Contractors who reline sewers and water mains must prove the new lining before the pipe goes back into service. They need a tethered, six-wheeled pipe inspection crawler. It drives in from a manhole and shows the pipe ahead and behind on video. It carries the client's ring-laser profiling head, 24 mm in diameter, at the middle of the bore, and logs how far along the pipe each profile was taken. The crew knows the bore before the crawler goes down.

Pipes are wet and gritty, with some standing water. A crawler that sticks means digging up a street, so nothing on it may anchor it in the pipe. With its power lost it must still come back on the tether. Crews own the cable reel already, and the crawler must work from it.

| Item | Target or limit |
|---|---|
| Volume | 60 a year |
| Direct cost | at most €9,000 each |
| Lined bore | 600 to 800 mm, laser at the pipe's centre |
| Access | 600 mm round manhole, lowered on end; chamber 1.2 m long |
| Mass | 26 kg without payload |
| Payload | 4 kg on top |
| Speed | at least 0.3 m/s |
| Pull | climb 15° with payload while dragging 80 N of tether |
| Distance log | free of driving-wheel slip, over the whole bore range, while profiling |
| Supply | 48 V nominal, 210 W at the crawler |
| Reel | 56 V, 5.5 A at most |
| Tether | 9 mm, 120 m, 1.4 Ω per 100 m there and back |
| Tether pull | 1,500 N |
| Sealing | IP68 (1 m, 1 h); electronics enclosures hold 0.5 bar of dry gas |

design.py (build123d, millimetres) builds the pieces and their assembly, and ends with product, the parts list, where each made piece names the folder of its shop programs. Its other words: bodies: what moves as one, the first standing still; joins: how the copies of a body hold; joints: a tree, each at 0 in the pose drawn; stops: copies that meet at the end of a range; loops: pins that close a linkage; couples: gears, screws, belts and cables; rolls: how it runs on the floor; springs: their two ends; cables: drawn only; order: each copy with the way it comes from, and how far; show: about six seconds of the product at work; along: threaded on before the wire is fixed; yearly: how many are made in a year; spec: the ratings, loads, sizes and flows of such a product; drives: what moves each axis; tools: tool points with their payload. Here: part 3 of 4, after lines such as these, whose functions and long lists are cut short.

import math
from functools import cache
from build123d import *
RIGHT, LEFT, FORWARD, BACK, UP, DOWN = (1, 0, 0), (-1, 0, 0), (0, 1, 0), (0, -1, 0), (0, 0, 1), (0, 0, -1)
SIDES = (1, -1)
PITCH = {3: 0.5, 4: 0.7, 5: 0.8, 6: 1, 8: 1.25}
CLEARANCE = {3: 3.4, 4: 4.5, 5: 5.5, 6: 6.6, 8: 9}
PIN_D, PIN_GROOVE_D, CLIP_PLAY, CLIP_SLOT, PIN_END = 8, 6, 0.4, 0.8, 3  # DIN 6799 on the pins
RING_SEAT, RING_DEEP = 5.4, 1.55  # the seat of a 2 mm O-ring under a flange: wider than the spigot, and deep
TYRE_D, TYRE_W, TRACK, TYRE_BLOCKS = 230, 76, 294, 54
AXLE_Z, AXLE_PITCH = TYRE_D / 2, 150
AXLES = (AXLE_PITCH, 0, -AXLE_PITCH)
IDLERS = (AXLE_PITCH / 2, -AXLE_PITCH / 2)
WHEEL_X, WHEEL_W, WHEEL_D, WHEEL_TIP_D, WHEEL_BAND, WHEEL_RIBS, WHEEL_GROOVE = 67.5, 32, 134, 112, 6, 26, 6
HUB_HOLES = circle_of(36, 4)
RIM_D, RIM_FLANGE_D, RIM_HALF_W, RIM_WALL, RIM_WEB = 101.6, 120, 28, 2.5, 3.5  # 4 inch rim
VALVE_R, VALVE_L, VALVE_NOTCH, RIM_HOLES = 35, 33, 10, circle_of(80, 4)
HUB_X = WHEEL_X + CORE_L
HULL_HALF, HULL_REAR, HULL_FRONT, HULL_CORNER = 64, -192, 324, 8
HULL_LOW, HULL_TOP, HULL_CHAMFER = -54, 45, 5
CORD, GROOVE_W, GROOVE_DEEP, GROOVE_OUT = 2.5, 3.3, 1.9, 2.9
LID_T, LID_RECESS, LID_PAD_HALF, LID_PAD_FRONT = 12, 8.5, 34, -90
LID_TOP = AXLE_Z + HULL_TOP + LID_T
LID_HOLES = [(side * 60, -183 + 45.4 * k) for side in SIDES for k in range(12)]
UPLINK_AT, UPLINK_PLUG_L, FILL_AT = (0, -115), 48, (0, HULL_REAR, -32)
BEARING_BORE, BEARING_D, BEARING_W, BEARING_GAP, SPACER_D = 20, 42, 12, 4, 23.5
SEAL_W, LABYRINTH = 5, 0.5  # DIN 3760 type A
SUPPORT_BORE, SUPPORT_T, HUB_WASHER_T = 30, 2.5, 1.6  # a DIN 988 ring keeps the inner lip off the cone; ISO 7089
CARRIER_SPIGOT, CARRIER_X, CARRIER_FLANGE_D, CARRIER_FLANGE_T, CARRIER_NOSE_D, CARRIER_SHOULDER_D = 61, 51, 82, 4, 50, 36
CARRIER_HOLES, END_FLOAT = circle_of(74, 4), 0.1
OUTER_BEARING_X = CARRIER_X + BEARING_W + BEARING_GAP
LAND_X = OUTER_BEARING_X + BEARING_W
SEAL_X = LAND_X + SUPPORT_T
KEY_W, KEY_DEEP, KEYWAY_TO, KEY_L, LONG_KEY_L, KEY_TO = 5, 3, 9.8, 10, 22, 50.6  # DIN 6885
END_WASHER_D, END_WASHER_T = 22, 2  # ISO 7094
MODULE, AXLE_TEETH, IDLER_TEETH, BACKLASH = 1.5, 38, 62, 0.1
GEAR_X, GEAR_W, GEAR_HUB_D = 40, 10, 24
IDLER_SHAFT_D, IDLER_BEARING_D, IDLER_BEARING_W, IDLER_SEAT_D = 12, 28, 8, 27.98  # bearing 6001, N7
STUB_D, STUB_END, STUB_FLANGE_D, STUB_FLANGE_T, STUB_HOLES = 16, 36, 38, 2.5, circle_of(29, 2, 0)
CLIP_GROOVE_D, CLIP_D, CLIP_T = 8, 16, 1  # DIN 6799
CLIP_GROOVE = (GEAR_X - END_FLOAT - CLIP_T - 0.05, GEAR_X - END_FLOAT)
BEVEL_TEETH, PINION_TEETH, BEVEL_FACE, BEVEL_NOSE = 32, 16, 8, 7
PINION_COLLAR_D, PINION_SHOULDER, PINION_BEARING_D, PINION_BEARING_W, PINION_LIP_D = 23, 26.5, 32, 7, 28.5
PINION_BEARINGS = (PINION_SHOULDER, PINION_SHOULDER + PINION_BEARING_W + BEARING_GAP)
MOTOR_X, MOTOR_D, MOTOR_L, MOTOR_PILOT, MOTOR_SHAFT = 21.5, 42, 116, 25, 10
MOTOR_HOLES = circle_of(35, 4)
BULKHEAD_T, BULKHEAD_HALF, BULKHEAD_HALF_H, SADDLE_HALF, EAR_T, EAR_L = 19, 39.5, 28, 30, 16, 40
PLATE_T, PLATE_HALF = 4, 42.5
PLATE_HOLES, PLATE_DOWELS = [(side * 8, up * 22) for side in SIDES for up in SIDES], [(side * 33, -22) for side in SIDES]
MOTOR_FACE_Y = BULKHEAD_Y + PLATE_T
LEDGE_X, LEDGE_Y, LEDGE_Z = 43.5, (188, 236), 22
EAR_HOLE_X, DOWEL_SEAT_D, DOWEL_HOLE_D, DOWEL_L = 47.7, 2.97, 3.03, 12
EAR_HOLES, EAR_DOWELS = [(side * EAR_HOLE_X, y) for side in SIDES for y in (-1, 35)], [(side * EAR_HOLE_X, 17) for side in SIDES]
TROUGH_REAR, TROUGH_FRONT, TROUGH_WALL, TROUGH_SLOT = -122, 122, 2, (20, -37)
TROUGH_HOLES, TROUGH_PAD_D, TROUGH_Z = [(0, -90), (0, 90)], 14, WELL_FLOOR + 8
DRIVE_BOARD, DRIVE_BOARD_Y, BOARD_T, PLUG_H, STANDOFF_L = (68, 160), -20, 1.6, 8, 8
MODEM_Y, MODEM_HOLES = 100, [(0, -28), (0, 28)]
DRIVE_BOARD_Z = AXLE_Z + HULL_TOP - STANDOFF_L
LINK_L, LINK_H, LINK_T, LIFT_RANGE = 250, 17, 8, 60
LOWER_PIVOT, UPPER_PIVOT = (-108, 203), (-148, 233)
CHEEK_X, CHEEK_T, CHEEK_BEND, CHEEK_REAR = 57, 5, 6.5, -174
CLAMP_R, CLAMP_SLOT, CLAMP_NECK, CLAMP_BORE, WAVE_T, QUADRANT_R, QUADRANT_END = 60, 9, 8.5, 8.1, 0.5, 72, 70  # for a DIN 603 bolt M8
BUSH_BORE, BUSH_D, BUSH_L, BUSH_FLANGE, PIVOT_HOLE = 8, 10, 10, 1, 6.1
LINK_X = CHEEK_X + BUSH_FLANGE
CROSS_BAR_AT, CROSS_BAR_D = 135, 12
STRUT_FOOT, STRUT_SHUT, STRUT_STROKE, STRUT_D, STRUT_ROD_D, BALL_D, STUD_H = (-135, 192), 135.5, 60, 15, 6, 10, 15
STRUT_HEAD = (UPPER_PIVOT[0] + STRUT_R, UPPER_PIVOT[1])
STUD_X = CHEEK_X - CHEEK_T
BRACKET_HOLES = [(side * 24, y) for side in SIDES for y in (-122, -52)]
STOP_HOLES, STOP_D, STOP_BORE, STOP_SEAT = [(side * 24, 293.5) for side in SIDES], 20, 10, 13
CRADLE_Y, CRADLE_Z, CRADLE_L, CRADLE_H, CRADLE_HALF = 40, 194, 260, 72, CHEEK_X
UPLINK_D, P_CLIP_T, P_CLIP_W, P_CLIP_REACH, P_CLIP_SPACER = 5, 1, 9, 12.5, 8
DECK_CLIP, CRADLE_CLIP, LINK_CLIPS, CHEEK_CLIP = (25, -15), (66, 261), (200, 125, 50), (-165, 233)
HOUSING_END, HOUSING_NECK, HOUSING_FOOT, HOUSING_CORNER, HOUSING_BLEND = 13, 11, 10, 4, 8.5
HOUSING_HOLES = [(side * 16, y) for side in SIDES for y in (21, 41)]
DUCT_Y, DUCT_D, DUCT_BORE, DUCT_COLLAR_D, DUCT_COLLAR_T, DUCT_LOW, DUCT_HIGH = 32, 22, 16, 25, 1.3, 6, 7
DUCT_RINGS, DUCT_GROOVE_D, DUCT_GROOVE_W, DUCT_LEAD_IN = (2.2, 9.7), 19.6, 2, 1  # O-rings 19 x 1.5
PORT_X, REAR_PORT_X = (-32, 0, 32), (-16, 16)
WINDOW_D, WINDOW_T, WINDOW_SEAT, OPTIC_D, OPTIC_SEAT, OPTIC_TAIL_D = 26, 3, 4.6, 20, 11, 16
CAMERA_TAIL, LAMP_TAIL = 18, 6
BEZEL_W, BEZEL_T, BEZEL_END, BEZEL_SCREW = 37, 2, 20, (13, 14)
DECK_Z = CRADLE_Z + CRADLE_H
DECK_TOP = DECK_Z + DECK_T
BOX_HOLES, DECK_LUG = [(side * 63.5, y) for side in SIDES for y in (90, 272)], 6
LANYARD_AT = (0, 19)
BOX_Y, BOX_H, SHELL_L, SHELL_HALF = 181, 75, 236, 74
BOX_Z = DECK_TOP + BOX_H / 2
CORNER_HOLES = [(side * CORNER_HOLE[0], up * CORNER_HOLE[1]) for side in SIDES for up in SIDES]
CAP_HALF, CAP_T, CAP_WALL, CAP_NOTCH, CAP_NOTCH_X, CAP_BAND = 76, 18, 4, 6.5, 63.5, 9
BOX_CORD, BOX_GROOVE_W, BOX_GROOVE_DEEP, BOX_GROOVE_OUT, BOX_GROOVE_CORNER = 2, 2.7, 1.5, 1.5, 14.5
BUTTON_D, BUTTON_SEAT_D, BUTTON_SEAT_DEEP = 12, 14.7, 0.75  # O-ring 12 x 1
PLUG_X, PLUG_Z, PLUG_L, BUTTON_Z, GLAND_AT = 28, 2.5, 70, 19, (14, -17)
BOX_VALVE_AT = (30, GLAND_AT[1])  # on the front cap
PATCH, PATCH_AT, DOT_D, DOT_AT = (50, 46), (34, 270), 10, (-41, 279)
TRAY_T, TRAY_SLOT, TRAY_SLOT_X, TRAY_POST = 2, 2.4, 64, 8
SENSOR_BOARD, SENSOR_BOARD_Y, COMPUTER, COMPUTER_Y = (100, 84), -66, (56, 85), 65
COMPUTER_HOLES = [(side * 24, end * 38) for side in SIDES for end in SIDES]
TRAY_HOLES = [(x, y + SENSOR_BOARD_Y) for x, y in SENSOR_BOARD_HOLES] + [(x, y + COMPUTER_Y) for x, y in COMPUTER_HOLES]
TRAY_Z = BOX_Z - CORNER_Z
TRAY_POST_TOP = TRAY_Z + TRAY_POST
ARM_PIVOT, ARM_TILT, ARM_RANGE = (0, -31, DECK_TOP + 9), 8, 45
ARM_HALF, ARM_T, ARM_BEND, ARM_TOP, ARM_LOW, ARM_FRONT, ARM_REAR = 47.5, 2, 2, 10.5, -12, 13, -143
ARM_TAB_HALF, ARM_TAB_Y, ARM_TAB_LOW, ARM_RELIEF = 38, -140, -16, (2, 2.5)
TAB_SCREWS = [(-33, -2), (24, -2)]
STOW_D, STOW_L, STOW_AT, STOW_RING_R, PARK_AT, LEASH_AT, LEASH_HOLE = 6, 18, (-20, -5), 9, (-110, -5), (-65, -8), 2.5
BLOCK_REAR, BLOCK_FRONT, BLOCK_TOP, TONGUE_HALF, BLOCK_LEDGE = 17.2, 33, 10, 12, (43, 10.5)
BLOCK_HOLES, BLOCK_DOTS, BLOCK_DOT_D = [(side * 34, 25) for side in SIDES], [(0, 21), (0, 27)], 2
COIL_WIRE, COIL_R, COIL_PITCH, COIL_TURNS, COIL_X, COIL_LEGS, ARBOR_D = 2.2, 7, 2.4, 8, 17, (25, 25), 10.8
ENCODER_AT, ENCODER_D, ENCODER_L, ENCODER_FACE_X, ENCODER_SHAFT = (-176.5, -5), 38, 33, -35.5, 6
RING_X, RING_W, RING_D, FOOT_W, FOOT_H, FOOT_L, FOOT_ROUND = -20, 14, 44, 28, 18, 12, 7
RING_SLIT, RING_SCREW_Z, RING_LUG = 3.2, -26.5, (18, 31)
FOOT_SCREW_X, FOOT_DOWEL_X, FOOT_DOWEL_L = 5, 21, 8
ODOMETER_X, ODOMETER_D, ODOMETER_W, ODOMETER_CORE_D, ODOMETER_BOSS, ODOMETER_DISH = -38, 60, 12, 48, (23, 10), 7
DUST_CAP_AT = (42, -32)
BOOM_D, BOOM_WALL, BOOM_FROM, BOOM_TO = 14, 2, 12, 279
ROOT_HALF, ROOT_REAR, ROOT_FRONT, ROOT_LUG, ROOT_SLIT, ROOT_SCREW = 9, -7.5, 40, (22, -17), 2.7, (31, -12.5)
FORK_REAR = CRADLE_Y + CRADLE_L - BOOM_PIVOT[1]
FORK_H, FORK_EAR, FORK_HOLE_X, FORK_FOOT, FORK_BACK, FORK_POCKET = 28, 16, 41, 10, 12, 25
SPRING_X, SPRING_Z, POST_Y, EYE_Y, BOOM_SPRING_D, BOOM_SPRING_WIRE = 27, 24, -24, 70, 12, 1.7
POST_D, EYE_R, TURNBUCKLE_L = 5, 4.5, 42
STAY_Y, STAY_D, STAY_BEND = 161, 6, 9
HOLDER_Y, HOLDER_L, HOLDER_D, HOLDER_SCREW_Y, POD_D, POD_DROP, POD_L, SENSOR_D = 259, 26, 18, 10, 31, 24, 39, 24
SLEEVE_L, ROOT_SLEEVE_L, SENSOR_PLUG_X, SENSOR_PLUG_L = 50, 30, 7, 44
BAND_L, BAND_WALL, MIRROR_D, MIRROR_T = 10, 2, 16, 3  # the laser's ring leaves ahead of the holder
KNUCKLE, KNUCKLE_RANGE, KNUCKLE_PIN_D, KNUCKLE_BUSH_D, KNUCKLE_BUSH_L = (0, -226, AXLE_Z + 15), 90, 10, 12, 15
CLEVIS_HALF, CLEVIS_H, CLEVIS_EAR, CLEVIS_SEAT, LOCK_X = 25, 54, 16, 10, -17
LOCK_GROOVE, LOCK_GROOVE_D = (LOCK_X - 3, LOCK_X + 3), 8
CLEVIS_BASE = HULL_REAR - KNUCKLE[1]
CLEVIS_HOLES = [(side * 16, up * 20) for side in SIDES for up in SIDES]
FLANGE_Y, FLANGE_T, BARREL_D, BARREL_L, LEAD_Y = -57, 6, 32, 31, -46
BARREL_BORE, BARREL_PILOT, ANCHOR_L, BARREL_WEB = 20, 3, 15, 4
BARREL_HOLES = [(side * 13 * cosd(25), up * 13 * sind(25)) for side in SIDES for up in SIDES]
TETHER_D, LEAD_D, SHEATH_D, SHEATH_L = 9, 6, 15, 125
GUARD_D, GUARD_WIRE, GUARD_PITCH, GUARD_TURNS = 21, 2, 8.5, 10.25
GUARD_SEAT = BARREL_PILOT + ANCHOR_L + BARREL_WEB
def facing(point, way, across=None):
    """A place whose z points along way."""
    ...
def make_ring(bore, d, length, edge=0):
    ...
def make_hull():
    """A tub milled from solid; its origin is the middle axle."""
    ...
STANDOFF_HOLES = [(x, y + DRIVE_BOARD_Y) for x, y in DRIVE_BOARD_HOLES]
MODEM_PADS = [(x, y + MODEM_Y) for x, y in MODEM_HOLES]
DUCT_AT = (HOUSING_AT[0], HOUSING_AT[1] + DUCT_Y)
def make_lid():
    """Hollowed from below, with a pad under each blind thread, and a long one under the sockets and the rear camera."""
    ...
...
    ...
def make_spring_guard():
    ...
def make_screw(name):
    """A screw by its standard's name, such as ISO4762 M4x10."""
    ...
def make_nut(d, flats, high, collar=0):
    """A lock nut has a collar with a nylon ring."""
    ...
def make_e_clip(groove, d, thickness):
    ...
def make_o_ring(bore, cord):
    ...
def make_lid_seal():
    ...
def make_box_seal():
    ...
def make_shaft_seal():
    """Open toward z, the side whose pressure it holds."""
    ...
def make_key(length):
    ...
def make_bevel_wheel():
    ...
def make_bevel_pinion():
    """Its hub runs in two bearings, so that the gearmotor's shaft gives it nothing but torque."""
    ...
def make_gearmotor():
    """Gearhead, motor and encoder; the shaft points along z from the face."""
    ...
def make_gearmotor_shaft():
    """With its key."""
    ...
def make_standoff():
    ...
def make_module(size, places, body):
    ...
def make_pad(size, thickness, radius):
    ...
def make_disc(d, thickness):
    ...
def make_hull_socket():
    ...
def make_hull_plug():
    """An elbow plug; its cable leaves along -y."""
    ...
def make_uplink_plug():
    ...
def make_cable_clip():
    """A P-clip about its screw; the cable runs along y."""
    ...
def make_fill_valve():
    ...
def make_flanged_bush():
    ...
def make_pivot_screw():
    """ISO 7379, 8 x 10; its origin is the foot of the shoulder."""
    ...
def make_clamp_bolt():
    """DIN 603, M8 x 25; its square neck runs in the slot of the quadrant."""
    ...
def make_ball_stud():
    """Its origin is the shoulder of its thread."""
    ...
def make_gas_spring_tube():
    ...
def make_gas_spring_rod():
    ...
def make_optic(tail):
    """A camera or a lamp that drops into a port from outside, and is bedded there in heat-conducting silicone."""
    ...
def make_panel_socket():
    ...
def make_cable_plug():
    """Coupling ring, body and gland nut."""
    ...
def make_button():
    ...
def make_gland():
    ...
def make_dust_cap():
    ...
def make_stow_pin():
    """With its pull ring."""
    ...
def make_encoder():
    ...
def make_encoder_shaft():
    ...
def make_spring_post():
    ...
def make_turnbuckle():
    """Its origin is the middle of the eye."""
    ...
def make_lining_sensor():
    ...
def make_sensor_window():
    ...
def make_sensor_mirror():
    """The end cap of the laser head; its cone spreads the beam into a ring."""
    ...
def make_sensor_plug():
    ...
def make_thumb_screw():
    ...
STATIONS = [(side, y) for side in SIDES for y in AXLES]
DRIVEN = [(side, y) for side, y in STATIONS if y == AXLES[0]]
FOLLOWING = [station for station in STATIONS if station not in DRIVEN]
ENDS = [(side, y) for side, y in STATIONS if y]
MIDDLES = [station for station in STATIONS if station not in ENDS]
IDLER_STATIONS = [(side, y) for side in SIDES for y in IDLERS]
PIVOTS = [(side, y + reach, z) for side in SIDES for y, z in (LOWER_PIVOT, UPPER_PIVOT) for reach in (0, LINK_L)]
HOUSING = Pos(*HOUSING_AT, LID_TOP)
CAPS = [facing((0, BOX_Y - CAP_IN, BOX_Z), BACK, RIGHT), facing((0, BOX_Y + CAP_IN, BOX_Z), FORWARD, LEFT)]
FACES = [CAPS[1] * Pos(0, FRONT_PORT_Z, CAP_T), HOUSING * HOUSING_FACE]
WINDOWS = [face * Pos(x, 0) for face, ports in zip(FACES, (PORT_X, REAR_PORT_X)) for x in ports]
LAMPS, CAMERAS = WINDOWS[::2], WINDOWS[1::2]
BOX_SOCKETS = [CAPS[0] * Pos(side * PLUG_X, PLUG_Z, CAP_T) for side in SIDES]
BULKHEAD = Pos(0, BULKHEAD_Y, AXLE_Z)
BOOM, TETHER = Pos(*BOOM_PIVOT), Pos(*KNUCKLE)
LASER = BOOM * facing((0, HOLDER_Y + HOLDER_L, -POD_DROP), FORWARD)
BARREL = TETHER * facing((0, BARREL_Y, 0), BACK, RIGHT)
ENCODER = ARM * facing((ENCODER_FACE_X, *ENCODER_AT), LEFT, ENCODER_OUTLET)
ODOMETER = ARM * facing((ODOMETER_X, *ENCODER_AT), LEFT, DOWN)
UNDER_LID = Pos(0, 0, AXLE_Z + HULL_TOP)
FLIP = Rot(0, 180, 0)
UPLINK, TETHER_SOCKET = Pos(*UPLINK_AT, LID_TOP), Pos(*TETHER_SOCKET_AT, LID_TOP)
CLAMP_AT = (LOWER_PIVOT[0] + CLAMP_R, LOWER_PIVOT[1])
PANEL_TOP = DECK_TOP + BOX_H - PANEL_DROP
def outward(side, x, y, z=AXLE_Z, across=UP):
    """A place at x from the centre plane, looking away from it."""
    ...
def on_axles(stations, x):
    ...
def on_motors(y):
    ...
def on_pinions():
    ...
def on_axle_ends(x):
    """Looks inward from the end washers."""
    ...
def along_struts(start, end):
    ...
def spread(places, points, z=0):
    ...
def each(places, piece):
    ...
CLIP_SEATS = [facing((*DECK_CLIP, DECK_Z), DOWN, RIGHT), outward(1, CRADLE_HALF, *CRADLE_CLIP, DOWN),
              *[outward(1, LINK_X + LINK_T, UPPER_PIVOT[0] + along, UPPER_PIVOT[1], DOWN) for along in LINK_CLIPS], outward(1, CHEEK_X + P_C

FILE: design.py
CABLE_CLIPS = [*CLIP_SEATS[:2], *[seat * Pos(0, 0, P_CLIP_T) * Rot(180, 0, 0) for seat in CLIP_SEATS[2:-1]], CLIP_SEATS[-1]]

# Every steel thread without a lock nut or a nylon patch is set with medium thread locker.
SCREWS = {
    "Lid screw": "ISO7380 M4x20", "Carrier screw": "ISO4762 M4x10", "Motor screw": "ISO10642 M4x12", "Bulkhead screw": "ISO4762 M4x25",
    "Plate screw": "ISO4762 M4x12", "Idler screw": "ISO4762 M4x8", "End screw": "ISO7380 M6x12", "Trough screw": "ISO7380 M4x8",
    "Wheel screw": "ISO7380 M6x10", "Hub screw": "ISO4762 M6x60",
    "Drive board screw": "ISO7380 M3x6", "Modem screw": "ISO7380 M3x8", "Bracket screw": "ISO4762 M5x12", "Stop screw": "ISO4762 M5x20",
    "Cross bar screw": "ISO7380 M5x16", "Bezel screw": "ISO7380 M3x8", "Deck screw": "ISO10642 M4x16", "Box screw": "ISO4762 M4x12",
    "Cap screw": "ISO7045 M4x20", "Tray screw": "ISO7380 M3x6", "Lanyard screw": "ISO7380 M3x6", "Hinge screw": "ISO4762 M4x20",
    "Tab screw": "ISO7380 M3x8", "Ring screw": "ISO4762 M4x16", "Odometer set screw": "ISO4026 M4x8", "Fork screw": "ISO4762 M5x16",
    "Root screw": "ISO4762 M4x16", "Holder screw": "ISO7380 M3x25", "Sensor set screw": "ISO4026 M3x4", "Clevis screw": "ISO4762 M6x20",
    "Barrel screw": "ISO4762 M3x12", "Rim screw": "ISO4762 M5x16", "Housing screw": "ISO4762 M4x16", "Clip screw": "ISO7380 M4x6", "Spacer screw": "ISO7380 M4x16"}


def screws(name, places):
    return each(places, make_screw(SCREWS[name]))


if __name__ == "__main__":
    assembly = Compound(children=[
        Pos(0, 0, AXLE_Z) * make_hull(),  # Hull-1
        Pos(0, 0, AXLE_Z + HULL_TOP - GROOVE_DEEP + CORD / 2) * make_lid_seal(),  # Lid seal-1
        UNDER_LID * make_lid(),  # Lid-1
        *screws("Lid screw", spread([Pos()], LID_HOLES, LID_TOP)),  # Lid screw
        TETHER_SOCKET * make_hull_socket(),  # Hull socket-1
        TETHER_SOCKET * make_hull_plug(),  # Hull plug-1
        UPLINK * make_hull_socket(),  # Uplink socket-1
        UPLINK * make_uplink_plug(),  # Uplink plug-1
        *each([Pos(0, 0, AXLE_Z) * facing(FILL_AT, BACK), CAPS[1] * Pos(*BOX_VALVE_AT, CAP_T)], make_fill_valve()),  # Fill valve
        *each([UNDER_LID * Pos(x, y) * FLIP for x, y in STANDOFF_HOLES], make_standoff()),  # Standoff
        Pos(0, DRIVE_BOARD_Y, DRIVE_BOARD_Z) * FLIP * make_drive_board(),  # Drive board-1
        *screws("Drive board screw", [Pos(x, y, DRIVE_BOARD_Z - BOARD_T) * FLIP for x, y in STANDOFF_HOLES]),  # Drive board screw
        UNDER_LID * Pos(0, MODEM_Y) * FLIP * make_module((40, 66), MODEM_HOLES, (36, 44, 13)),  # Modem-1
        *screws("Modem screw", [UNDER_LID * Pos(x, y, -BOARD_T) * FLIP for x, y in MODEM_PADS]),  # Modem screw
        *each([UNDER_LID * Pos(0, 228, LID_RECESS) * FLIP, facing((0, BOX_Y, TRAY_Z + TRAY_T), UP, FORWARD)], make_pad((30, 44), 8, 5)),  # Desiccant

        *each(on_axles(STATIONS, 0), make_seal_carrier()),  # Seal carrier
        *each(on_axles(STATIONS, HULL_HALF - RING_DEEP / 2), make_o_ring(CARRIER_SPIGOT, 2)),  # Carrier O-ring
        *screws("Carrier screw", spread(on_axles(STATIONS, HULL_HALF + CARRIER_FLANGE_T), CARRIER_HOLES)),  # Carrier screw
        *each(on_axles(STATIONS, LAND_X), make_ring(SUPPORT_BORE, BEARING_D - 0.1, SUPPORT_T)),  # Support ring
        *each([place * turn for place in on_axles(STATIONS, SEAL_X + SEAL_W) for turn in (FLIP, Rot())], make_shaft_seal()),  # Shaft seal
        *each([outward(side, x, y) for side, y in STATIONS for x in (CARRIER_X, OUTER_BEARING_X)], make_ring(27.6, BEARING_D, BEARING_W)),  # Axle bearing outer
        *each([outward(side, x, y) for side, y in STATIONS for x in (CARRIER_X, OUTER_BEARING_X)], make_ring(BEARING_BORE, 27, BEARING_W)),  # Axle bearing inner
        *each([*on_axles(STATIONS, OUTER_BEARING_X - BEARING_GAP), *spread(on_pinions(), [(0, 0)], PINION_BEARINGS[1] - BEARING_GAP)], make_bearing_spacer()),  # Bearing spacer
        *each(on_axles(DRIVEN, 0), make_drive_axle()),  # Drive axle
        *each(on_axles(FOLLOWING, 0), make_axle()),  # Axle
        *each(on_axles(DRIVEN, 0), make_key(LONG_KEY_L)),  # Long key
        *each(on_axles(FOLLOWING, 0), make_key(KEY_L)),  # Key
        *each(on_axles(STATIONS, GEAR_X), make_axle_gear()),  # Axle gear
        *each(on_axles(DRIVEN, MOTOR_X), make_bevel_wheel()),  # Bevel wheel
        *each(on_axle_ends(0), make_ring(CLEARANCE[6], END_WASHER_D, END_WASHER_T)),  # End washer
        *screws("End screw", on_axle_ends(END_WASHER_T)),  # End screw
        *each([outward(side, GEAR_X, y, across=FORWARD) for side, y in IDLER_STATIONS], make_idler()),  # Idler
        *each(on_axles(IDLER_STATIONS, GEAR_X), make_ring(17.7, IDLER_BEARING_D, IDLER_BEARING_W)),  # Idler bearing outer
        *each(on_axles(IDLER_STATIONS, GEAR_X), make_ring(IDLER_SHAFT_D, 17.1, IDLER_BEARING_W)),  # Idler bearing inner
        *each(on_axles(IDLER_STATIONS, 0), make_idler_shaft()),  # Idler shaft
        *each(on_axles(IDLER_STATIONS, HULL_HALF - RING_DEEP / 2), make_o_ring(STUB_D, 2)),  # Idler O-ring
        *screws("Idler screw", spread(on_axles(IDLER_STATIONS, HULL_HALF + STUB_FLANGE_T), STUB_HOLES)),  # Idler screw
        *each([outward(side, CLIP_GROOVE[0], y, across=DOWN) for side, y in IDLER_STATIONS], make_e_clip(CLIP_GROOVE_D, CLIP_D, CLIP_T)),  # Idler clip
        BULKHEAD * make_bulkhead(),  # Bulkhead-1
        *each([*spread([BULKHEAD], EAR_DOWELS, LEDGE_Z - 5), *[BULKHEAD * facing(at, BACK) for at in on_plate(PLATE_DOWELS, PLATE_T)]], make_disc(3, DOWEL_L)),  # Bulkhead dowel
        *screws("Bulkhead screw", spread([BULKHEAD], EAR_HOLES, LEDGE_Z + EAR_T)),  # Bulkhead screw
        *each(on_pinions(), make_bevel_pinion()),  # Bevel pinion
        *each([place * Pos(0, 0, z) for place in on_pinions() for z in PINION_BEARINGS], make_ring(24.4, PINION_BEARING_D, PINION_BEARING_W)),  # Pinion bearing outer
        *each([place * Pos(0, 0, z) for place in on_pinions() for z in PINION_BEARINGS], make_ring(BEARING_BORE, 23.8, PINION_BEARING_W)),  # Pinion bearing inner
        BULKHEAD * make_motor_plate(),  # Motor plate-1
        *screws("Plate screw", [BULKHEAD * facing(at, FORWARD) for at in on_plate(PLATE_HOLES, PLATE_T)]),  # Plate screw
        *each(on_motors(MOTOR_FACE_Y), make_gearmotor()),  # Gearmotor
        *each(on_motors(MOTOR_FACE_Y), make_gearmotor_shaft()),  # Gearmotor shaft
        *screws("Motor screw", spread(on_motors(MOTOR_FACE_Y), MOTOR_HOLES, PLATE_T - 0.07)),  # Motor screw
        Pos(0, 0, AXLE_Z) * make_cable_trough(),  # Cable trough-1

        *screws("Trough screw", spread([Pos(0, 0, AXLE_Z)], TROUGH_HOLES, TROUGH_Z + TROUGH_WALL)),  # Trough screw

        *each(on_axles(STATIONS, WHEEL_X), make_wheel_core()),  # Wheel core
        *each(on_axles(STATIONS, WHEEL_X), make_wheel_tread()),  # Wheel tread
        *screws("Wheel screw", spread(on_axles(MIDDLES, HUB_X), HUB_HOLES)),  # Wheel screw
        *each(on_axles(ENDS, HUB_X), make_extension_hub()),  # Extension hub
        *each([place * turn for place in on_axles(ENDS, TRACK / 2) for turn in (Rot(180, 0, 0), Rot())], make_rim_half()),  # Rim half
        *each([facing((side * TRACK / 2, y, AXLE_Z), RIGHT, UP) for side, y in ENDS], make_tyre()),  # Tyre
        *each(on_axles(ENDS, TRACK / 2), make_inner_tube()),  # Inner tube
        *screws("Rim screw", spread(on_axles(ENDS, TRACK / 2 + RIM_WEB), RIM_HOLES)),  # Rim screw
        *each([place * FLIP for place in spread(on_axles(ENDS, TRACK / 2 - RIM_WEB), RIM_HOLES)], make_nut(5, 8, 4.7, 1.5)),  # Rim nut
        *each(spread(on_axles(ENDS, TRACK / 2 + RIM_WEB), HUB_HOLES), make_ring(6.4, 12, HUB_WASHER_T)),  # Hub washer
        *screws("Hub screw", spread(on_axles(ENDS, TRACK / 2 + RIM_WEB + HUB_WASHER_T), HUB_HOLES)),  # Hub screw

        Pos(0, 0, LID_TOP) * make_lift_bracket(),  # Lift bracket-1
        *screws("Bracket screw", spread([Pos()], BRACKET_HOLES, LID_TOP + CHEEK_T)),  # Bracket screw
        *each(spread([Pos()], STOP_HOLES, LID_TOP), make_lift_stop()),  # Lift stop
        *screws("Stop screw", spread([Pos()], STOP_HOLES, LID_TOP + STOP_SEAT)),  # Stop screw
        *each([outward(side, LINK_X, *LOWER_PIVOT, FORWARD) for side in SIDES], make_lower_link()),  # Lower link
        *each([outward(side, LINK_X, *UPPER_PIVOT, FORWARD) for side in SIDES], make_upper_link()),  # Upper link
        *each([outward(side, CHEEK_X, y, z) for side, y, z in PIVOTS], make_flanged_bush()),  # Link bush
        *each([outward(side, CHEEK_X, y, z) for side, y, z in PIVOTS], make_pivot_screw()),  # Pivot screw
        *each([outward(side, CHEEK_X - CHEEK_T, y, z) * FLIP for side, y, z in PIVOTS[::2]], make_nut(6, 10, 5.2)),  # Pivot nut
        outward(1, 0, LOWER_PIVOT[0] + CROSS_BAR_AT, LOWER_PIVOT[1]) * make_cross_bar(),  # Cross bar-1
        *screws("Cross bar screw", [outward(side, LINK_X + LINK_T, LOWER_PIVOT[0] + CROSS_BAR_AT, LOWER_PIVOT[1]) for side in SIDES]),  # Cross bar screw
        *each([outward(side, CHEEK_X, *CLAMP_AT) for side in SIDES], make_ring(8.4, 17, BUSH_FLANGE)),  # Friction washer
        *each([outward(side, CHEEK_X - CHEEK_T, *CLAMP_AT) for side in SIDES], make_clamp_bolt()),  # Clamp bolt
        *each([outward(side, LINK_X + LINK_T, *CLAMP_AT) for side in SIDES], make_ring(8.4, 16, WAVE_T)),  # Clamp washer
        *each([outward(side, LINK_X + LINK_T + WAVE_T, *CLAMP_AT) for side in SIDES], make_nut(8, 13, 6.8, 2.4)),  # Clamp nut
        *each(along_struts(STRUT_HEAD, STRUT_FOOT), make_gas_spring_tube()),  # Gas spring tube
        *each(along_struts(STRUT_FOOT, STRUT_HEAD), make_gas_spring_rod()),  # Gas spring rod
        *each([outward(side, STUD_X, *at) * FLIP for side in SIDES for at in (STRUT_HEAD, STRUT_FOOT)], make_ball_stud()),  # Ball stud
        *each([outward(side, STUD_X, *STRUT_HEAD) for side in SIDES], make_ring(6.4, 12, LINK_X - STUD_X)),  # Stud spacer
        *each([outward(side, CHEEK_X, *STRUT_FOOT) for side in SIDES], make_nut(6, 10, 5.2)),  # Stud nut
        *each(CABLE_CLIPS, make_cable_clip()),  # Cable clip
        *screws("Clip screw", spread(CLIP_SEATS[:-1], [(0, 0)], P_CLIP_T)),  # Clip screw
        outward(1, CHEEK_X, *CHEEK_CLIP) * make_ring(CLEARANCE[4], P_CLIP_W, P_CLIP_SPACER),  # Clip spacer-1
        *screws("Spacer screw", spread(CLIP_SEATS[-1:], [(0, 0)], P_CLIP_T)),  # Spacer screw

        HOUSING * make_camera_housing(),  # Camera housing-1
        *screws("Housing screw", spread([HOUSING], HOUSING_HOLES, HOUSING_FOOT)),  # Housing screw
        *each([Pos(*DUCT_AT, LID_TOP - DUCT_LOW + z) for z in DUCT_RINGS], make_o_ring(19, 1.5)),  # Duct O-ring
        Pos(*DUCT_AT, LID_TOP - DUCT_LOW) * make_duct_bush(),  # Duct bush-1
        *each(CAMERAS, make_optic(CAMERA_TAIL)),  # Camera
        *each(LAMPS, make_optic(LAMP_TAIL)),  # Lamp
        *each(spread(WINDOWS, [(0, 0)], -(WINDOW_SEAT + WINDOW_T) / 2), make_o_ring(21.5, 2)),  # Window O-ring
        *each(spread(WINDOWS, [(0, 0)], -WINDOW_T), make_disc(WINDOW_D - 0.2, WINDOW_T)),  # Window
        FACES[0] * make_bezel(),  # Bezel-1
        FACES[1] * make_rear_bezel(),  # Rear bezel-1
        *screws("Bezel screw", spread(FACES[:1], bezel_holes(PORT_X), BEZEL_T) + spread(FACES[1:], bezel_holes(REAR_PORT_X), BEZEL_T)),  # Bezel screw

        Pos(0, CRADLE_Y, CRADLE_Z) * make_lift_cradle(),  # Lift cradle-1
        Pos(0, 0, DECK_Z) * make_deck(),  # Deck-1
        *screws("Deck screw", spread([Pos()], DECK_HOLES, DECK_TOP - 0.07)),  # Deck screw
        *screws("Lanyard screw", [Pos(*LANYARD_AT, DECK_TOP)]),  # Lanyard screw

        facing((0, BOX_Y, BOX_Z), BACK, RIGHT) * make_box_shell(),  # Box shell-1
        *screws("Box screw", [Pos(x, y, DECK_Z) * FLIP for x, y in BOX_HOLES]),  # Box screw
        *each(spread(CAPS, [(0, 0)], BOX_GROOVE_DEEP - BOX_CORD / 2), make_box_seal()),  # Box seal
        CAPS[0] * make_rear_cap(),  # Rear cap-1
        CAPS[1] * make_front_cap(),  # Front cap-1
        *screws("Cap screw", spread(CAPS, CORNER_HOLES, CAP_T - CAP_NOTCH)),  # Cap screw
        BOX_SOCKETS[0] * make_panel_socket(),  # Panel socket-1
        BOX_SOCKETS[0] * make_cable_plug(),  # Cable plug-1
        BOX_SOCKETS[1] * make_panel_socket(),  # Odometer socket-1
        BOX_SOCKETS[1] * make_cable_plug(),  # Odometer plug-1
        CAPS[0] * Pos(0, BUTTON_Z, CAP_T) * make_button(),  # Power button-1
        CAPS[0] * Pos(0, BUTTON_Z, CAP_T - BUTTON_SEAT_DEEP / 2) * make_o_ring(BUTTON_D, 1),  # Button O-ring-1
        CAPS[1] * Pos(-GLAND_AT[0], GLAND_AT[1], CAP_T) * make_gland(),  # Sensor gland-1
        Pos(*PATCH_AT, PANEL_TOP) * make_pad(PATCH, 0.4, 2),  # Film patch-1
        Pos(*DOT_AT, PANEL_TOP) * make_disc(DOT_D, 0.4),  # Film dot-1
        Pos(0, BOX_Y, TRAY_Z) * make_tray(),  # Tray-1
        *each(spread([Pos(0, BOX_Y)], TRAY_HOLES, TRAY_Z), make_ring(3, 4.2, TRAY_POST)),  # Tray post
        Pos(0, BOX_Y + SENSOR_BOARD_Y, TRAY_POST_TOP) * make_sensor_board(),  # Sensor board-1
        Pos(0, BOX_Y + COMPUTER_Y, TRAY_POST_TOP) * make_module(COMPUTER, COMPUTER_HOLES, (50, 66, 17)),  # Computer-1
        *screws("Tray screw", spread([Pos(0, BOX_Y)], TRAY_HOLES, TRAY_POST_TOP + BOARD_T)),  # Tray screw

        Pos(*ARM_PIVOT) * make_hinge_block(),  # Hinge block-1
        *screws("Hinge screw", spread([Pos(*ARM_PIVOT)], BLOCK_HOLES, BLOCK_TOP - 4.5)),  # Hinge screw
        ARM * make_measuring_arm(),  # Measuring arm-1
        ARM * outward(1, 0, 0, 0) * make_arm_pin(),  # Arm pin-1
        *each([ARM * outward(side, ARM_HALF + CLIP_PLAY, 0, 0, DOWN) for side in SIDES], make_e_clip(PIN_GROOVE_D, 12, 0.7)),  # Arm clip
        *each([ARM * outward(side, TONGUE_HALF + 0.2, 0, 0) for side in SIDES], make_spring_arbor()),  # Spring arbor
        Pos(*ARM_PIVOT) * Pos(COIL_X, 0, 0) * make_right_arm_spring(),  # Right arm spring-1
        Pos(*ARM_PIVOT) * Pos(-COIL_X, 0, 0) * make_left_arm_spring(),  # Left arm spring-1
        ARM * outward(1, ARM_HALF, *STOW_AT) * make_stow_pin(),  # Stow pin-1
        ARM * Pos(*DUST_CAP_AT, ARM_TOP) * make_dust_cap(),  # Dust cap-1
        ARM * Pos(RING_X, *ENCODER_AT) * make_encoder_clamp(),  # Encoder clamp-1
        *each([ARM * facing(at, FORWARD) for at in on_plate([FOOT_SCREW_AT], ARM_TAB_Y + ARM_T)], make_screw("ISO4762 M5x10")),  # Foot screw
        *each([ARM * facing(at, BACK) for at in on_plate([FOOT_DOWEL_AT], ARM_TAB_Y + ARM_T)], make_disc(3, FOOT_DOWEL_L)),  # Foot dowel
        *screws("Tab screw", [ARM * facing(at, BACK) for at in on_plate(TAB_SCREWS, ARM_TAB_Y)]),  # Tab screw
        *each([ARM * facing(at, FORWARD) for at in on_plate(TAB_SCREWS, ARM_TAB_Y + ARM_T)], make_nut(3, 5.5, 2.4, 1.6)),  # Tab nut
        *screws("Ring screw", [ARM * Pos(RING_X, *ENCODER_AT) * facing((RING_W / 2, -RING_LUG[0] / 2, RING_SCREW_Z), BACK)]),  # Ring screw
        ENCODER * make_encoder(),  # Encoder-1
        ARM * facing((ENCODER_FACE_X, *ENCODER_AT), LEFT, DOWN) * make_encoder_shaft(),  # Encoder shaft-1
        ODOMETER * make_odometer_hub(),  # Odometer hub-1
        ODOMETER * make_odometer_tread(),  # Odometer tread-1
        *screws("Odometer set screw", [ODOMETER * facing((2.5 + 8, 0, ODOMETER_BOSS[1] / 2), RIGHT)]),  # Odometer set screw

        BOOM * make_boom_fork(),  # Boom fork-1
        *screws("Fork screw", [BOOM * facing((side * FORK_HOLE_X, FORK_REAR + FORK_FOOT, 0), FORWARD) for side in SIDES]),  # Fork screw
        BOOM * outward(1, 0, 0, 0) * make_boom_pin(),  # Boom pin-1
        *each([BOOM * outward(side, FORK_EAR + CLIP_PLAY, 0, 0, DOWN) for side in SIDES], make_e_clip(PIN_GROOVE_D, 12, 0.7)),  # Boom clip
        BOOM * make_boom_root(),  # Boom root-1
        *each([BOOM * outward(side, ROOT_HALF + BUSH_FLANGE, 0, 0) * FLIP for side in SIDES], make_flanged_bush()),  # Boom bush
        *screws("Root screw", [BOOM * outward(1, ROOT_HALF, *ROOT_SCREW)]),  # Root screw
        BOOM * make_boom_tube(),  # Boom tube-1
        BOOM * make_spring_stay(),  # Spring stay-1
        BOOM * facing((SPRING_X, EYE_Y, SPRING_Z), FORWARD, RIGHT) * make_turnbuckle(),  # Turnbuckle-1
        BOOM * facing((SPRING_X, EYE_Y + TURNBUCKLE_L, SPRING_Z), FORWARD, RIGHT) * make_nut(STAY_D, 10, 3.2),  # Lock nut-1
        BOOM * Pos(SPRING_X, POST_Y, FORK_H / 2) * make_spring_post(),  # Spring post-1
        BOOM * facing((SPRING_X, POST_Y + POST_D / 2, SPRING_Z), FORWARD) * make_boom_spring(),  # Boom spring-1
        BOOM * facing((0, HOLDER_Y, 0), BACK) * make_ring(BOOM_D, BOOM_D + 1.2, SLEEVE_L),  # Boom sleeve-1
        BOOM * facing((0, ROOT_FRONT, 0), FORWARD) * make_ring(BOOM_D, BOOM_D + 1.2, ROOT_SLEEVE_L),  # Root sleeve-1
        BOOM * Pos(0, HOLDER_Y) * make_sensor_holder(),  # Sensor holder-1
        *screws("Holder screw", [BOOM * outward(-1, HOLDER_D / 2, HOLDER_Y + HOLDER_SCREW_Y, 0)]),  # Holder screw
        BOOM * outward(1, HOLDER_D / 2, HOLDER_Y + HOLDER_SCREW_Y, 0) * make_nut(3, 5.5, 2.4, 1.6),  # Holder nut-1
        LASER * make_lining_sensor(),  # Lining sensor-1
        LASER * make_sensor_window(),  # Sensor window-1
        LASER * Pos(0, 0, BAND_L) * make_sensor_mirror(),  # Sensor mirror-1
        BOOM * facing((SENSOR_PLUG_X, HOLDER_Y + HOLDER_L - POD_L, -POD_DROP), BACK) * make_sensor_plug(),  # Sensor plug-1
        *screws("Sensor set screw", [BOOM * facing((0, HOLDER_Y, -POD_DROP - SENSOR_D / 2 - 4), DOWN)]),  # Sensor set screw

        TETHER * make_clevis(),  # Clevis-1
        *screws("Clevis screw", [TETHER * facing((x, CLEVIS_BASE - CLEVIS_SEAT, z), BACK) for x, z in CLEVIS_HOLES]),  # Clevis screw
        TETHER * outward(1, 0, 0, 0) * make_knuckle_pin(),  # Knuckle pin-1
        TETHER * Pos(LOCK_X, 0, LOCK_GROOVE_D / 2) * make_thumb_screw(),  # Lock screw-1
        TETHER * make_tether_link(),  # Tether link-1
        TETHER * outward(1, -KNUCKLE_BUSH_L / 2, 0, 0) * make_ring(KNUCKLE_PIN_D + 0.02, KNUCKLE_BUSH_D + 0.04, KNUCKLE_BUSH_L),  # Knuckle bush-1
        BARREL * make_barrel(),  # Barrel-1
        *screws("Barrel screw", [TETHER * facing((x, FLANGE_Y, z), FORWARD) for x, z in BARREL_HOLES]),  # Barrel screw
        BARREL * Pos(0, 0, BARREL_PILOT + 0.1) * make_anchor_cone(),  # Anchor cone-1
        BARREL * Pos(0, 0, BARREL_PILOT + ANCHOR_L) * make_ring(TETHER_D + 0.4, SHEATH_D, SHEATH_L),  # Tether sheath-1
        BARREL * Pos(0, 0, GUARD_SEAT + GUARD_WIRE / 2) * make_spring_guard(),  # Spring guard-1
    ])


# ---------------------------------------------------------------- the product

ALUMINIUM, SHEET, STAINLESS, BAR, GEAR_STEEL = "aluminium 6061-T6", "aluminium 5052-H32", "stainless steel 304", "stainless steel 303", "case-hardening steel 16MnCr5"
BRIGHT, BLACK, RUBBER, PLASTIC, STEEL = "aluminium", "#17181d paint", "black rubber", "black plastic", "stainless steel"

MADE = {
    (ALUMINIUM, BRIGHT): ["Hull", "Lid", "Bulkhead", "Motor plate", "Seal carrier", "Wheel core", "Extension hub", "Cross bar", "Camera housing", "Lift cradle", "Deck",
                          "Hinge block", "Encoder clamp", "Odometer hub", "Boom fork", "Clevis", "Tether link", "Barrel", "Lower link", "Upper link"],
    (ALUMINIUM, BLACK): ["Rim half", "Rear cap", "Front cap", "Boom root", "Sensor holder"],
    ("aluminium 6063-T6", BLACK): ["Box shell"],
    (SHEET, BRIGHT): ["Lift bracket", "Tray", "Measuring arm"],
    ("stainless steel 420", STEEL): ["Drive axle", "Axle"],
    (BAR, STEEL): ["Bearing spacer", "Idler shaft", "Arm pin", "Boom pin", "Knuckle pin", "Anchor cone"],
    (STAINLESS, STEEL): ["Bezel", "Rear bezel", "Spring guard"],
    (STAINLESS, "steel"): ["Boom tube", "Spring stay", "Boom spring"],
    ("stainless spring steel 301", STEEL): ["Right arm spring", "Left arm spring"],
    (GEAR_STEEL, "blackened steel"): ["Axle gear", "Idler"],
    ("acetal (POM)", PLASTIC): ["Lift stop", "Duct bush", "Spring arbor"],
    ("PA12", "white plastic"): ["Cable trough"],
    ("rubber NR", RUBBER): ["Wheel tread"],
    ("TPU", "#cfc67c plastic"): ["Odometer tread"],
    ("FR4", "green plastic"): ["Drive board", "Sensor board"]}


def thread(male, d, start, end, pitch=None, at=(0, 0)):
    return {"male": male, "d": d, "pitch": pitch or PITCH[d], "from": [*at, start], "to": [*at, end]}


def unit(name, material, finish, grams, *threads):
    return {"bought": name, "material": material, "finish": finish, "grams": grams, **({"threads": list(threads)} if threads else {})}


GEARMOTOR = "brushless DC gear motor 48 V 70 W, 4500 rpm, 74:1, with keyed shaft, Hall sensors and encoder"
TYRE = "pneumatic tyre 9 x 3.50-4 with inner tube and bent valve"
ENCODER_NAME = "sealed rotary encoder 38 mm, 1000 pulses, 5 V"
GAS_SPRING = "stainless gas spring 6/15, stroke 60, 170 N, with ball joints M6"
LASER_NAME = "sealed ring laser profiling head with glass band and cone mirror, 24 mm, 5 V 0.5 W"
BOUGHT = {
    **{name: {"bought": size, "finish": STEEL} for name, size in SCREWS.items()},
    **{name: {"bought": size} for name, size in {
        "Axle bearing outer": "BEARING 6004", "Axle bearing inner": "BEARING 6004", "Idler bearing outer": "BEARING 6001", "Idler bearing inner": "BEARING 6001",
        "Pinion bearing outer": "BEARING 6804", "Pinion bearing inner": "BEARING 6804",
        "Carrier O-ring": "ORING 61x2", "Idler O-ring": "ORING 16x2", "Window O-ring": "ORING 21.5x2", "Duct O-ring": "ORING 19x1.5",
        "Tray post": "STANDOFF M3x8", "Bulkhead dowel": "ISO2338 3x12", "Idler clip": "DIN6799 8", "Button O-ring": "ORING 12x1"}.items()},
    **{name: {"bought": size, "finish": STEEL} for name, size in {
        "Arm clip": "DIN6799 6", "Boom clip": "DIN6799 6", "Clamp washer": "DIN137 M8", "Clamp nut": "ISO7040 M8", "Hub washer": "ISO7089 M6", "Foot dowel": "ISO2338 3x8",
        "Pivot nut": "ISO4032 M6", "Stud nut": "ISO4032 M6", "Holder nut": "ISO10511 M3", "Tab nut": "ISO10511 M3", "Rim nut": "ISO7040 M5", "Lock nut": "ISO4035 M6"}.items()},
    "Sensor gland": {"bought": "GLAND M12", "finish": PLASTIC},
    "Lid seal": unit("O-ring 380 x 2.5 NBR", "rubber NBR", RUBBER, 7),
    "Box seal": unit("O-ring 122 x 2 NBR", "rubber NBR", RUBBER, 1.5),
    "Support ring": unit("support ring DIN 988 30 x 42 x 2.5", "spring steel", "steel", 13),
    "Shaft seal": unit("rotary shaft lip seal 25 x 42 x 5 NBR, stainless spring", "rubber NBR", RUBBER, 8),
    "End washer": unit("large washer ISO 7094, 6.6 x 22 x 2", "mild steel S235", "zinc steel", 5),
    "Key": unit("parallel key DIN 6885 5 x 5 x 10", "steel C45", "steel", 2),
    "Long key": unit("parallel key DIN 6885 5 x 5 x 22", "steel C45", "steel", 4),
    "Bevel wheel": unit("hardened bevel gear module 1.5, 32 teeth, bore 15 with keyway", "steel C45", "blackened steel", 85),
    "Bevel pinion": unit("hardened bevel gear module 1.5, 16 teeth, bore 10 with keyway, hub ground to 20 k6", "steel C45", "blackened steel", 52),
    "Gearmotor": unit(GEARMOTOR, "steel C45", "steel", 660, *[thread(False, 4, 0, -10, at=at) for at in MOTOR_HOLES]),
    "Gearmotor shaft": unit(GEARMOTOR, "steel C45", "steel", 24),
    "Tyre": unit(TYRE, "rubber NR", RUBBER, 620),
    "Inner tube": unit(TYRE, "rubber", RUBBER, 120),
    "Hull socket": unit("bulkhead socket M16, 8 poles, 60 V 8 A, IP68", "brass C360", "nickel", 22, thread(True, 16, 0, -10, 1.5), thread(True, 14, 3, 11, 1)),
    "Hull plug": unit("elbow cable plug 8 poles, 60 V 8 A, IP68", "PA6", PLASTIC, 22, thread(False, 14, 4, 11, 1)),
    "Uplink socket": unit("bulkhead socket M16, 12 poles, 60 V 3 A, IP68", "brass C360", "nickel", 22, thread(True, 16, 0, -10, 1.5), thread(True, 14, 3, 11, 1)),
    "Uplink plug": unit("straight cable plug 12 poles, 60 V 3 A, IP68", "PA6", PLASTIC, 20, thread(False, 14, 4, 11, 1)),
    "Cable clip": unit("P-clip for 5 mm cable, M4", "PA6", PLASTIC, 0.5),
    "Clip spacer": unit("stainless spacer 4.5 x 9 x 8", STAINLESS, STEEL, 3),
    "Foot screw": unit("nylon socket cap screw M5 x 10", "PA6", "white plastic", 0.5, thread(True, 5, 0, -10)),
    "Fill valve": unit("tank valve M10 x 1 with seal and cap", "brass C360", "brass", 14, thread(True, 10, 0, -8, 1)),
    "Standoff": unit("hexagon spacer M3 x 8, male and female", "brass C360", "brass", 1, thread(True, 3, 0, -6), thread(False, 3, STANDOFF_L, STANDOFF_L - 6)),
    "Modem": unit("two-wire Ethernet tether modem 48 V 3 W", "FR4", "green plastic", 35),
    "Desiccant": unit("silica gel pack 10 g, self-adhesive", "card", "white plastic", 10),
    **{name: unit("flanged acetal bush 8 x 10 x 10, bore E10 when pressed in", "acetal (POM)", "grey plastic", 1) for name in ("Link bush", "Boom bush")},
    "Pivot screw": unit("shoulder screw ISO 7379 8 x 10, M6", STAINLESS, STEEL, 11, thread(True, 6, 0, -11)),
    "Friction washer": unit("fibre friction washer 8.4 x 17 x 1", "phenolic laminate", "brown plastic", 1),
    "Clamp bolt": unit("cup square bolt DIN 603 M8 x 25", STAINLESS, STEEL, 17, thread(True, 8, 7, 25)),
    "Gas spring tube": unit(GAS_SPRING, STAINLESS, STEEL, 65),
    "Gas spring rod": unit(GAS_SPRING, STAINLESS, STEEL, 30),
    "Ball stud": unit(GAS_SPRING, STAINLESS, STEEL, 11, thread(True, 6, 0, -12.5)),
    "Stud spacer": unit("stainless spacer 6.4 x 12 x 6", STAINLESS, STEEL, 4),
    "Camera": unit("wide-angle camera module 1080p, 20 mm, 5 V 1 W", ALUMINIUM, PLASTIC, 14),
    "Lamp": unit("LED lamp module, 20 mm, 12 V 3 W", ALUMINIUM, "white plastic", 8),
    "Window": unit("toughened glass window 26 x 3", "glass", "clear", 4),
    # The uplink and the odometer differ in their poles and keys, so that neither plug enters the other's socket.
    **{socket: unit(f"panel socket M20, {poles} poles, 60 V 5 A, IP68", "PA6", PLASTIC, 14, thread(True, 20, 0, -12, 1), thread(True, 26, 3, 12, 1.5))
       for socket, poles in (("Panel socket", 12), ("Odometer socket", 4))},
    **{plug: unit(f"circular cable plug, {poles} poles, 60 V 5 A, IP68", "PA6", PLASTIC, 30, thread(False, 26, 3.5, 12, 1.5))
       for plug, poles in (("Cable plug", 12), ("Odometer plug", 4))},
    "Power button": unit("latching push switch M12 with bonded silicone boot, 60 V 3 A, IP68", "PA6", "#c8281a plastic", 8, thread(True, 12, 0, -14, 1)),
    "Film patch": unit("self-adhesive film patch 50 x 46", "PET", "#b9bdcc plastic", 1),
    "Film dot": unit("self-adhesive film dot 10", "PET", "#e4e2b4 plastic", 0.1),
    "Computer": unit("single-board computer 85 x 56, 5 V 6 W", "FR4", "green plastic", 55),
    "Stow pin": unit("ball detent pin 6 x 18 with pull ring and lanyard", STAINLESS, STEEL, 12),
    "Dust cap": unit("protective cap for the panel socket, on a lanyard", "PA6", "#33384a plastic", 6),
    "Encoder": unit(ENCODER_NAME, ALUMINIUM, "dark grey paint", 95),
    "Encoder shaft": unit(ENCODER_NAME, STAINLESS, STEEL, 6),
    "Turnbuckle": unit("eye turnbuckle M6", STAINLESS, STEEL, 12, thread(False, STAY_D, TURNBUCKLE_L, TURNBUCKLE_L - 20)),
    "Spring post": unit("grooved spring anchor post M5", STAINLESS, STEEL, 5, thread(True, 5, 0, -8)),
    "Boom sleeve": unit("adhesive-lined shrink sleeve 14 x 50", "PVC", "light grey plastic", 2),
    "Root sleeve": unit("adhesive-lined shrink sleeve 14 x 30", "PVC", "light grey plastic", 1),
    "Lining sensor": unit(LASER_NAME, ALUMINIUM, PLASTIC, 48),
    "Sensor window": unit(LASER_NAME, "glass", "clear", 3),
    "Sensor mirror": unit(LASER_NAME, ALUMINIUM, PLASTIC, 5),
    "Sensor plug": unit(LASER_NAME, "brass C360", "brass", 12),
    "Lock screw": unit("knurled thumb screw M5 x 12 with nylon patch", STAINLESS, "dark grey plastic", 8, thread(True, 5, 12, 0)),
    "Knuckle bush": unit("wrapped bronze bush 10 x 12 x 15", "phosphor bronze", "bronze", 5),
    "Tether sheath": unit("polyurethane hose 15 x 9.4", "TPU", "#e3b3a4 plastic", 16)}


def copies(name, count, start=0):
    return [f"{name}-{start + k + 1}" for k in range(count)]


def nth(k, *names):
    """The copies of station k; a name may come with its count at each station."""
    return [copy for name in names for name, count in [name if isinstance(name, tuple) else (name, 1)] for copy in copies(name, count, k * count)]


def one(*names):
    return nth(0, *names)


def put(pieces, way=None, travel=30):
    return {"put": pieces, "from": list(way), "travel": travel} if way else {"put": pieces}


def group(name, *steps):
    return {"group": name, "steps": list(steps)}


def carried(place, point):
    return list((place * Pos(*point)).position)


def pointing(place, way):
    return list(Vector(carried(place, way)) - place.position)


def hinge(name, on, moves, at, axis=RIGHT, **more):
    return {"name": name, "type": "hinge", "on": on, "moves": moves, "at": list(at), "axis": list(axis), **more}


HAND = {1: "right", -1: "left"}
PLACE = {AXLES[0]: "front", AXLES[1]: "middle", AXLES[2]: "rear", IDLERS[0]: "front", IDLERS[1]: "rear"}
WHEELS = {(side, y): f"{HAND[side]} {PLACE[y]} wheel" for side, y in STATIONS}
IDLER_NAMES = {(side, y): f"{HAND[side]} {PLACE[y]} idler" for side, y in IDLER_STATIONS}
bodies, joins, joints, couples, loops, order = {"frame": one("Hull")}, [], [], [], [], [put(one("Hull"))]

for k, (side, y) in enumerate(IDLER_STATIONS):
    name, out, inward = IDLER_NAMES[side, y], (side, 0, 0), (-side, 0, 0)
    bodies[name] = nth(k, "Idler", "Idler bearing outer")
    joins.append([*bodies[name], "press"])
    joints.append(hinge(name, "frame", name, (side * (GEAR_X + IDLER_BEARING_W / 2), y, AXLE_Z)))
    order += [group(f"{name} shaft", put(nth(k, "Idler shaft")), put(nth(k, "Idler O-ring"), inward, 32)), put([f"@{name} shaft"], out, 32), put(nth(k, ("Idler screw", 2)), out, 15),
              group(name, put(nth(k, "Idler")), put(nth(k, "Idler bearing outer", "Idler bearing inner"), inward, 12)),
              {"put": [f"@{name}"], "path": [[-side * 16, 0, 0], [0, 0, 120]]}, put(nth(k, "Idler clip"), UP, 70)]

CARTRIDGES = []

for k, (side, y) in enumerate(STATIONS):
    name, out, inward, driven = WHEELS[side, y], (side, 0, 0), (-side, 0, 0), (side, y) in DRIVEN
    axle, key = nth(DRIVEN.index((side, y)), "Drive axle", "Long key") if driven else nth(FOLLOWING.index((side, y)), "Axle", "Key")
    gears = nth(k, "Axle gear") + (nth(SIDES.index(side), "Bevel wheel") if driven else [])
    bodies[name] = [axle, key, *gears, *nth(k, ("Axle bearing inner", 2), "Bearing spacer", "End washer", "End screw", "Wheel core", "Wheel tread")]
    joins += [[ring, axle, "press"] for ring in nth(k, ("Axle bearing inner", 2))] + [[*nth(k, "Wheel tread", "Wheel core"), "overmould"]]
    joins += [[seal, f"Seal carrier-{k + 1}", "press"] for seal in nth(k, ("Shaft seal", 2))]
    joints.append(hinge(name, "frame", name, (side * (OUTER_BEARING_X - BEARING_GAP / 2), y, AXLE_Z)))
    bearings = [nth(n, "Axle bearing outer", "Axle bearing inner") for n in (2 * k, 2 * k + 1)]
    # The seals stand back to back with grease between them: the inner one keeps the hull's gas in, the outer one the water out.
    CARTRIDGES += [
        group(f"{name} cartridge", put(nth(k, "Seal carrier")), put(bearings[1], out, 28), put(nth(k, "Support ring"), out, 15),
              *[put([seal], out, 15) for seal in nth(k, ("Shaft seal", 2))],
              put([axle], out, 68), put(nth(k, "Bearing spacer"), inward, 42), put(bearings[0], inward, 38), put([key], UP, 30),
              *[put([piece], inward, 26) for piece in gears + nth(k, "End washer", "End screw")], put(nth(k, "Carrier O-ring"), inward, 45)),
        put([f"@{name} cartridge"], out, 48), put(nth(k, ("Carrier screw", 4)), out, 40)]

PINIONS = []
for k, side in enumerate(SIDES):
    name, front = f"{HAND[side]} motor", WHEELS[side, AXLES[0]]
    spacer, bearings = nth(len(STATIONS) + k, "Bearing spacer"), [nth(n, "Pinion bearing outer", "Pinion bearing inner") for n in (2 * k, 2 * k + 1)]
    bodies[name] = nth(k, "Gearmotor shaft", "Bevel pinion", ("Pinion bearing inner", 2)) + spacer
    joins += [[ring, f"Bevel pinion-{k + 1}", "press"] for ring in nth(k, ("Pinion bearing inner", 2))]
    joints.append(hinge(name, "frame", name, (side * MOTOR_X, AXLE_PITCH + PINION_BEARINGS[1] - BEARING_GAP / 2, AXLE_Z), FORWARD))
    PINIONS += [group(f"{HAND[side]} pinion", put(nth(k, "Bevel pinion")), *[put(pieces, FORWARD, 22) for pieces in (bearings[0], spacer, bearings[1])]),
                put([f"@{HAND[side]} pinion"], FORWARD, 72)]
    couples.append({"follows": name, "drive": front, "ratio": -side * BEVEL_TEETH / PINION_TEETH, "between": nth(k, "Bevel pinion", "Bevel wheel")})
    for n, y in enumerate(IDLERS):
        idler, ahead, behind = f"Idler-{2 * k + n + 1}", f"Axle gear-{3 * k + n + 1}", f"Axle gear-{3 * k + n + 2}"
        couples += [{"follows": IDLER_NAMES[side, y], "drive": WHEELS[side, AXLES[n]], "ratio": -AXLE_TEETH / IDLER_TEETH, "between": [idler, ahead]},
                    {"follows": WHEELS[side, AXLES[n + 1]], "drive": IDLER_NAMES[side, y], "ratio": -IDLER_TEETH / AXLE_TEETH, "between": [behind, idler]}]

joins += [[dowel, seat, "press"] for k, seat in enumerate(one("Hull", "Bulkhead")) for dowel in nth(k, ("Bulkhead dowel", 2))]
joins += [["Desiccant-1", "Lid-1", "glue"], ["Desiccant-2", "Tray-1", "glue"]]


def glazing(optics, bezel, way, first_window=0, first_screw=0):
    windows, bezel_screws = len(optics), 2 * len(optics) + 2
    return [put(pieces, way, 35) for pieces in (optics, copies("Window O-ring", windows, first_window), copies("Window", windows, first_window),
                                                one(bezel), copies("Bezel screw", bezel_screws, first_screw))]


PORTS = [["Camera-1", "Lamp-1", "Lamp-2"], ["Lamp-3", "Camera-2"]]
OPTICS = [glazing(PORTS[0], "Bezel", FORWARD), glazing(PORTS[1], "Rear bezel", BACK, len(PORT_X), len(bezel_holes(PORT_X)))]
order += [
    put(nth(0, ("Bulkhead dowel", 2)), UP, 35),
    group("motors", put(one("Motor plate")), *[put(nth(k, "Gearmotor", "Gearmotor shaft"), FORWARD, 35) for k in range(2)], put(copies("Motor screw", 8), BACK, 35)),
    group("drive", put(one("Bulkhead")), put(nth(1, ("Bulkhead dowel", 2)), FORWARD, 52), *PINIONS, put(["@motors"], FORWARD, 70), put(copies("Plate screw", 4), FORWARD, 30)),
    put(["@drive"], UP, 90), put(copies("Bulkhead screw", 4), UP, 35), *CARTRIDGES, put(one("Cable trough"), UP, 95), put(copies("Trough screw", 2), UP, 95),
    put(one("Fill valve"), BACK, 15), put(one("Lid seal"), UP, 10),
    group("duct", put(one("Duct bush")), put(["Duct O-ring-1"], DOWN, 8), put(["Duct O-ring-2"], UP, 8)), group("rear camera", put(one("Camera housing")), *OPTICS[1]),
    group("lid", put(one("Lid")), put(one("Hull socket", "Uplink socket"), UP, 15), put(["@duct"], UP, 12), put(["@rear camera"], UP, 15), put(copies("Housing screw", 4), UP, 80),
          put(copies("Standoff", 6), DOWN, 12), put(one("Drive board"), DOWN, 15),
          put(copies("Drive board screw", 6), DOWN, 12), put(one("Modem"), DOWN, 15), put(copies("Modem screw", 2), DOWN, 20), put(one("Desiccant"), DOWN, 20)),
    put(["@lid"], UP, 40), put(copies("Lid screw", len(LID_HOLES)), UP, 25),
    put(one("Clevis"), BACK, 20), put(copies("Clevis screw", 4), BACK, 60),
    group("bracket", put(one("Lift bracket"))), put(["@bracket"], UP, 80), put(copies("Bracket screw", 4), UP, 20),
    *[put(nth(k, "Clamp bolt"), (-side, 0, 0), 30) for k, side in enumerate(SIDES)],
    put(copies("Lift stop", 2), UP, 10), put(copies("Stop screw", 2), UP, 35)]

# The open shell goes on the deck first. The leads of the front cap are plugged in while the tray is drawn out. Those of the rear cap have loops
# that let it lie 150 mm off, and their plugs stand 16 mm inside the shell. The shut box is filled and tested through its own valve.
PLATFORM_STEPS = [
    put(one("Lift cradle")), put(one("Deck"), UP), put(copies("Deck screw", 8), UP), put(one("Cable clip"), DOWN), put(one("Clip screw"), DOWN),
    put(one("Box shell"), UP, 20), put(copies("Box screw", 4), DOWN),
    group("tray", put(one("Tray")), put(copies("Tray post", 8), DOWN, 12), put([*one("Sensor board", "Computer"), "Desiccant-2"], UP), put(copies("Tray screw", 8), UP)),
    group("front cap", put(one("Front cap")), put(["Sensor gland-1", "Fill valve-2"], FORWARD), *OPTICS[0], put(["Box seal-2"], BACK)),
    group("rear cap", put(one("Rear cap")), put(one("Button O-ring"), BACK), put(one("Panel socket", "Odometer socket", "Power button"), BACK), put(["Box seal-1"], FORWARD)),
    put(["@tray"], FORWARD, 240), put(["@front cap"], FORWARD), put(nth(1, ("Cap screw", 4)), FORWARD),
    put(["@rear cap"], BACK), put(nth(0, ("Cap screw", 4)), BACK), put(one("Film patch", "Film dot", "Lanyard screw"), UP),
    put(one("Hinge block"), UP), put(copies("Hinge screw", 2), UP),
    group("fork", put(one("Boom fork")), put(one("Spring post"), UP)), put(["@fork"], FORWARD, 45), put(copies("Fork screw", 2), FORWARD, 60)]
bodies["platform"] = [copy for step in PLATFORM_STEPS for inner in step.get("steps", [step]) for copy in inner["put"] if copy[0] != "@"]
bodies["platform"] += [*one("Cable plug", "Odometer plug", "Boom pin", "Boom spring", "Right arm spring", "Left arm spring"), *copies("Boom clip", 2), *copies("Pivot screw", 8)[1::2]]
joins += [[post, "Tray-1", "press"] for post in copies("Tray post", 8)] + [[film, "Box shell-1", "glue"] for film in one("Film patch", "Film dot")]
joins += [[optic, seat, "glue"] for port, seat in zip(PORTS, one("Front cap", "Camera housing")) for optic in port]
order += [group("platform", *PLATFORM_STEPS), put(["@platform"], UP, 120)]

# A quarter turn frees each clamp nut; its wave washer then still brakes the lift against what the gas springs leave unbalanced.
# Each bolt is free in its link, and turns until its square neck meets the slot.
bodies["lower links"] = [*nth(0, *[(name, 2) for name in ("Lower link", "Cross bar screw", "Friction washer", "Clamp washer")]), "Cross bar-1"]
order.append(put(one("Cross bar"), RIGHT, 125))
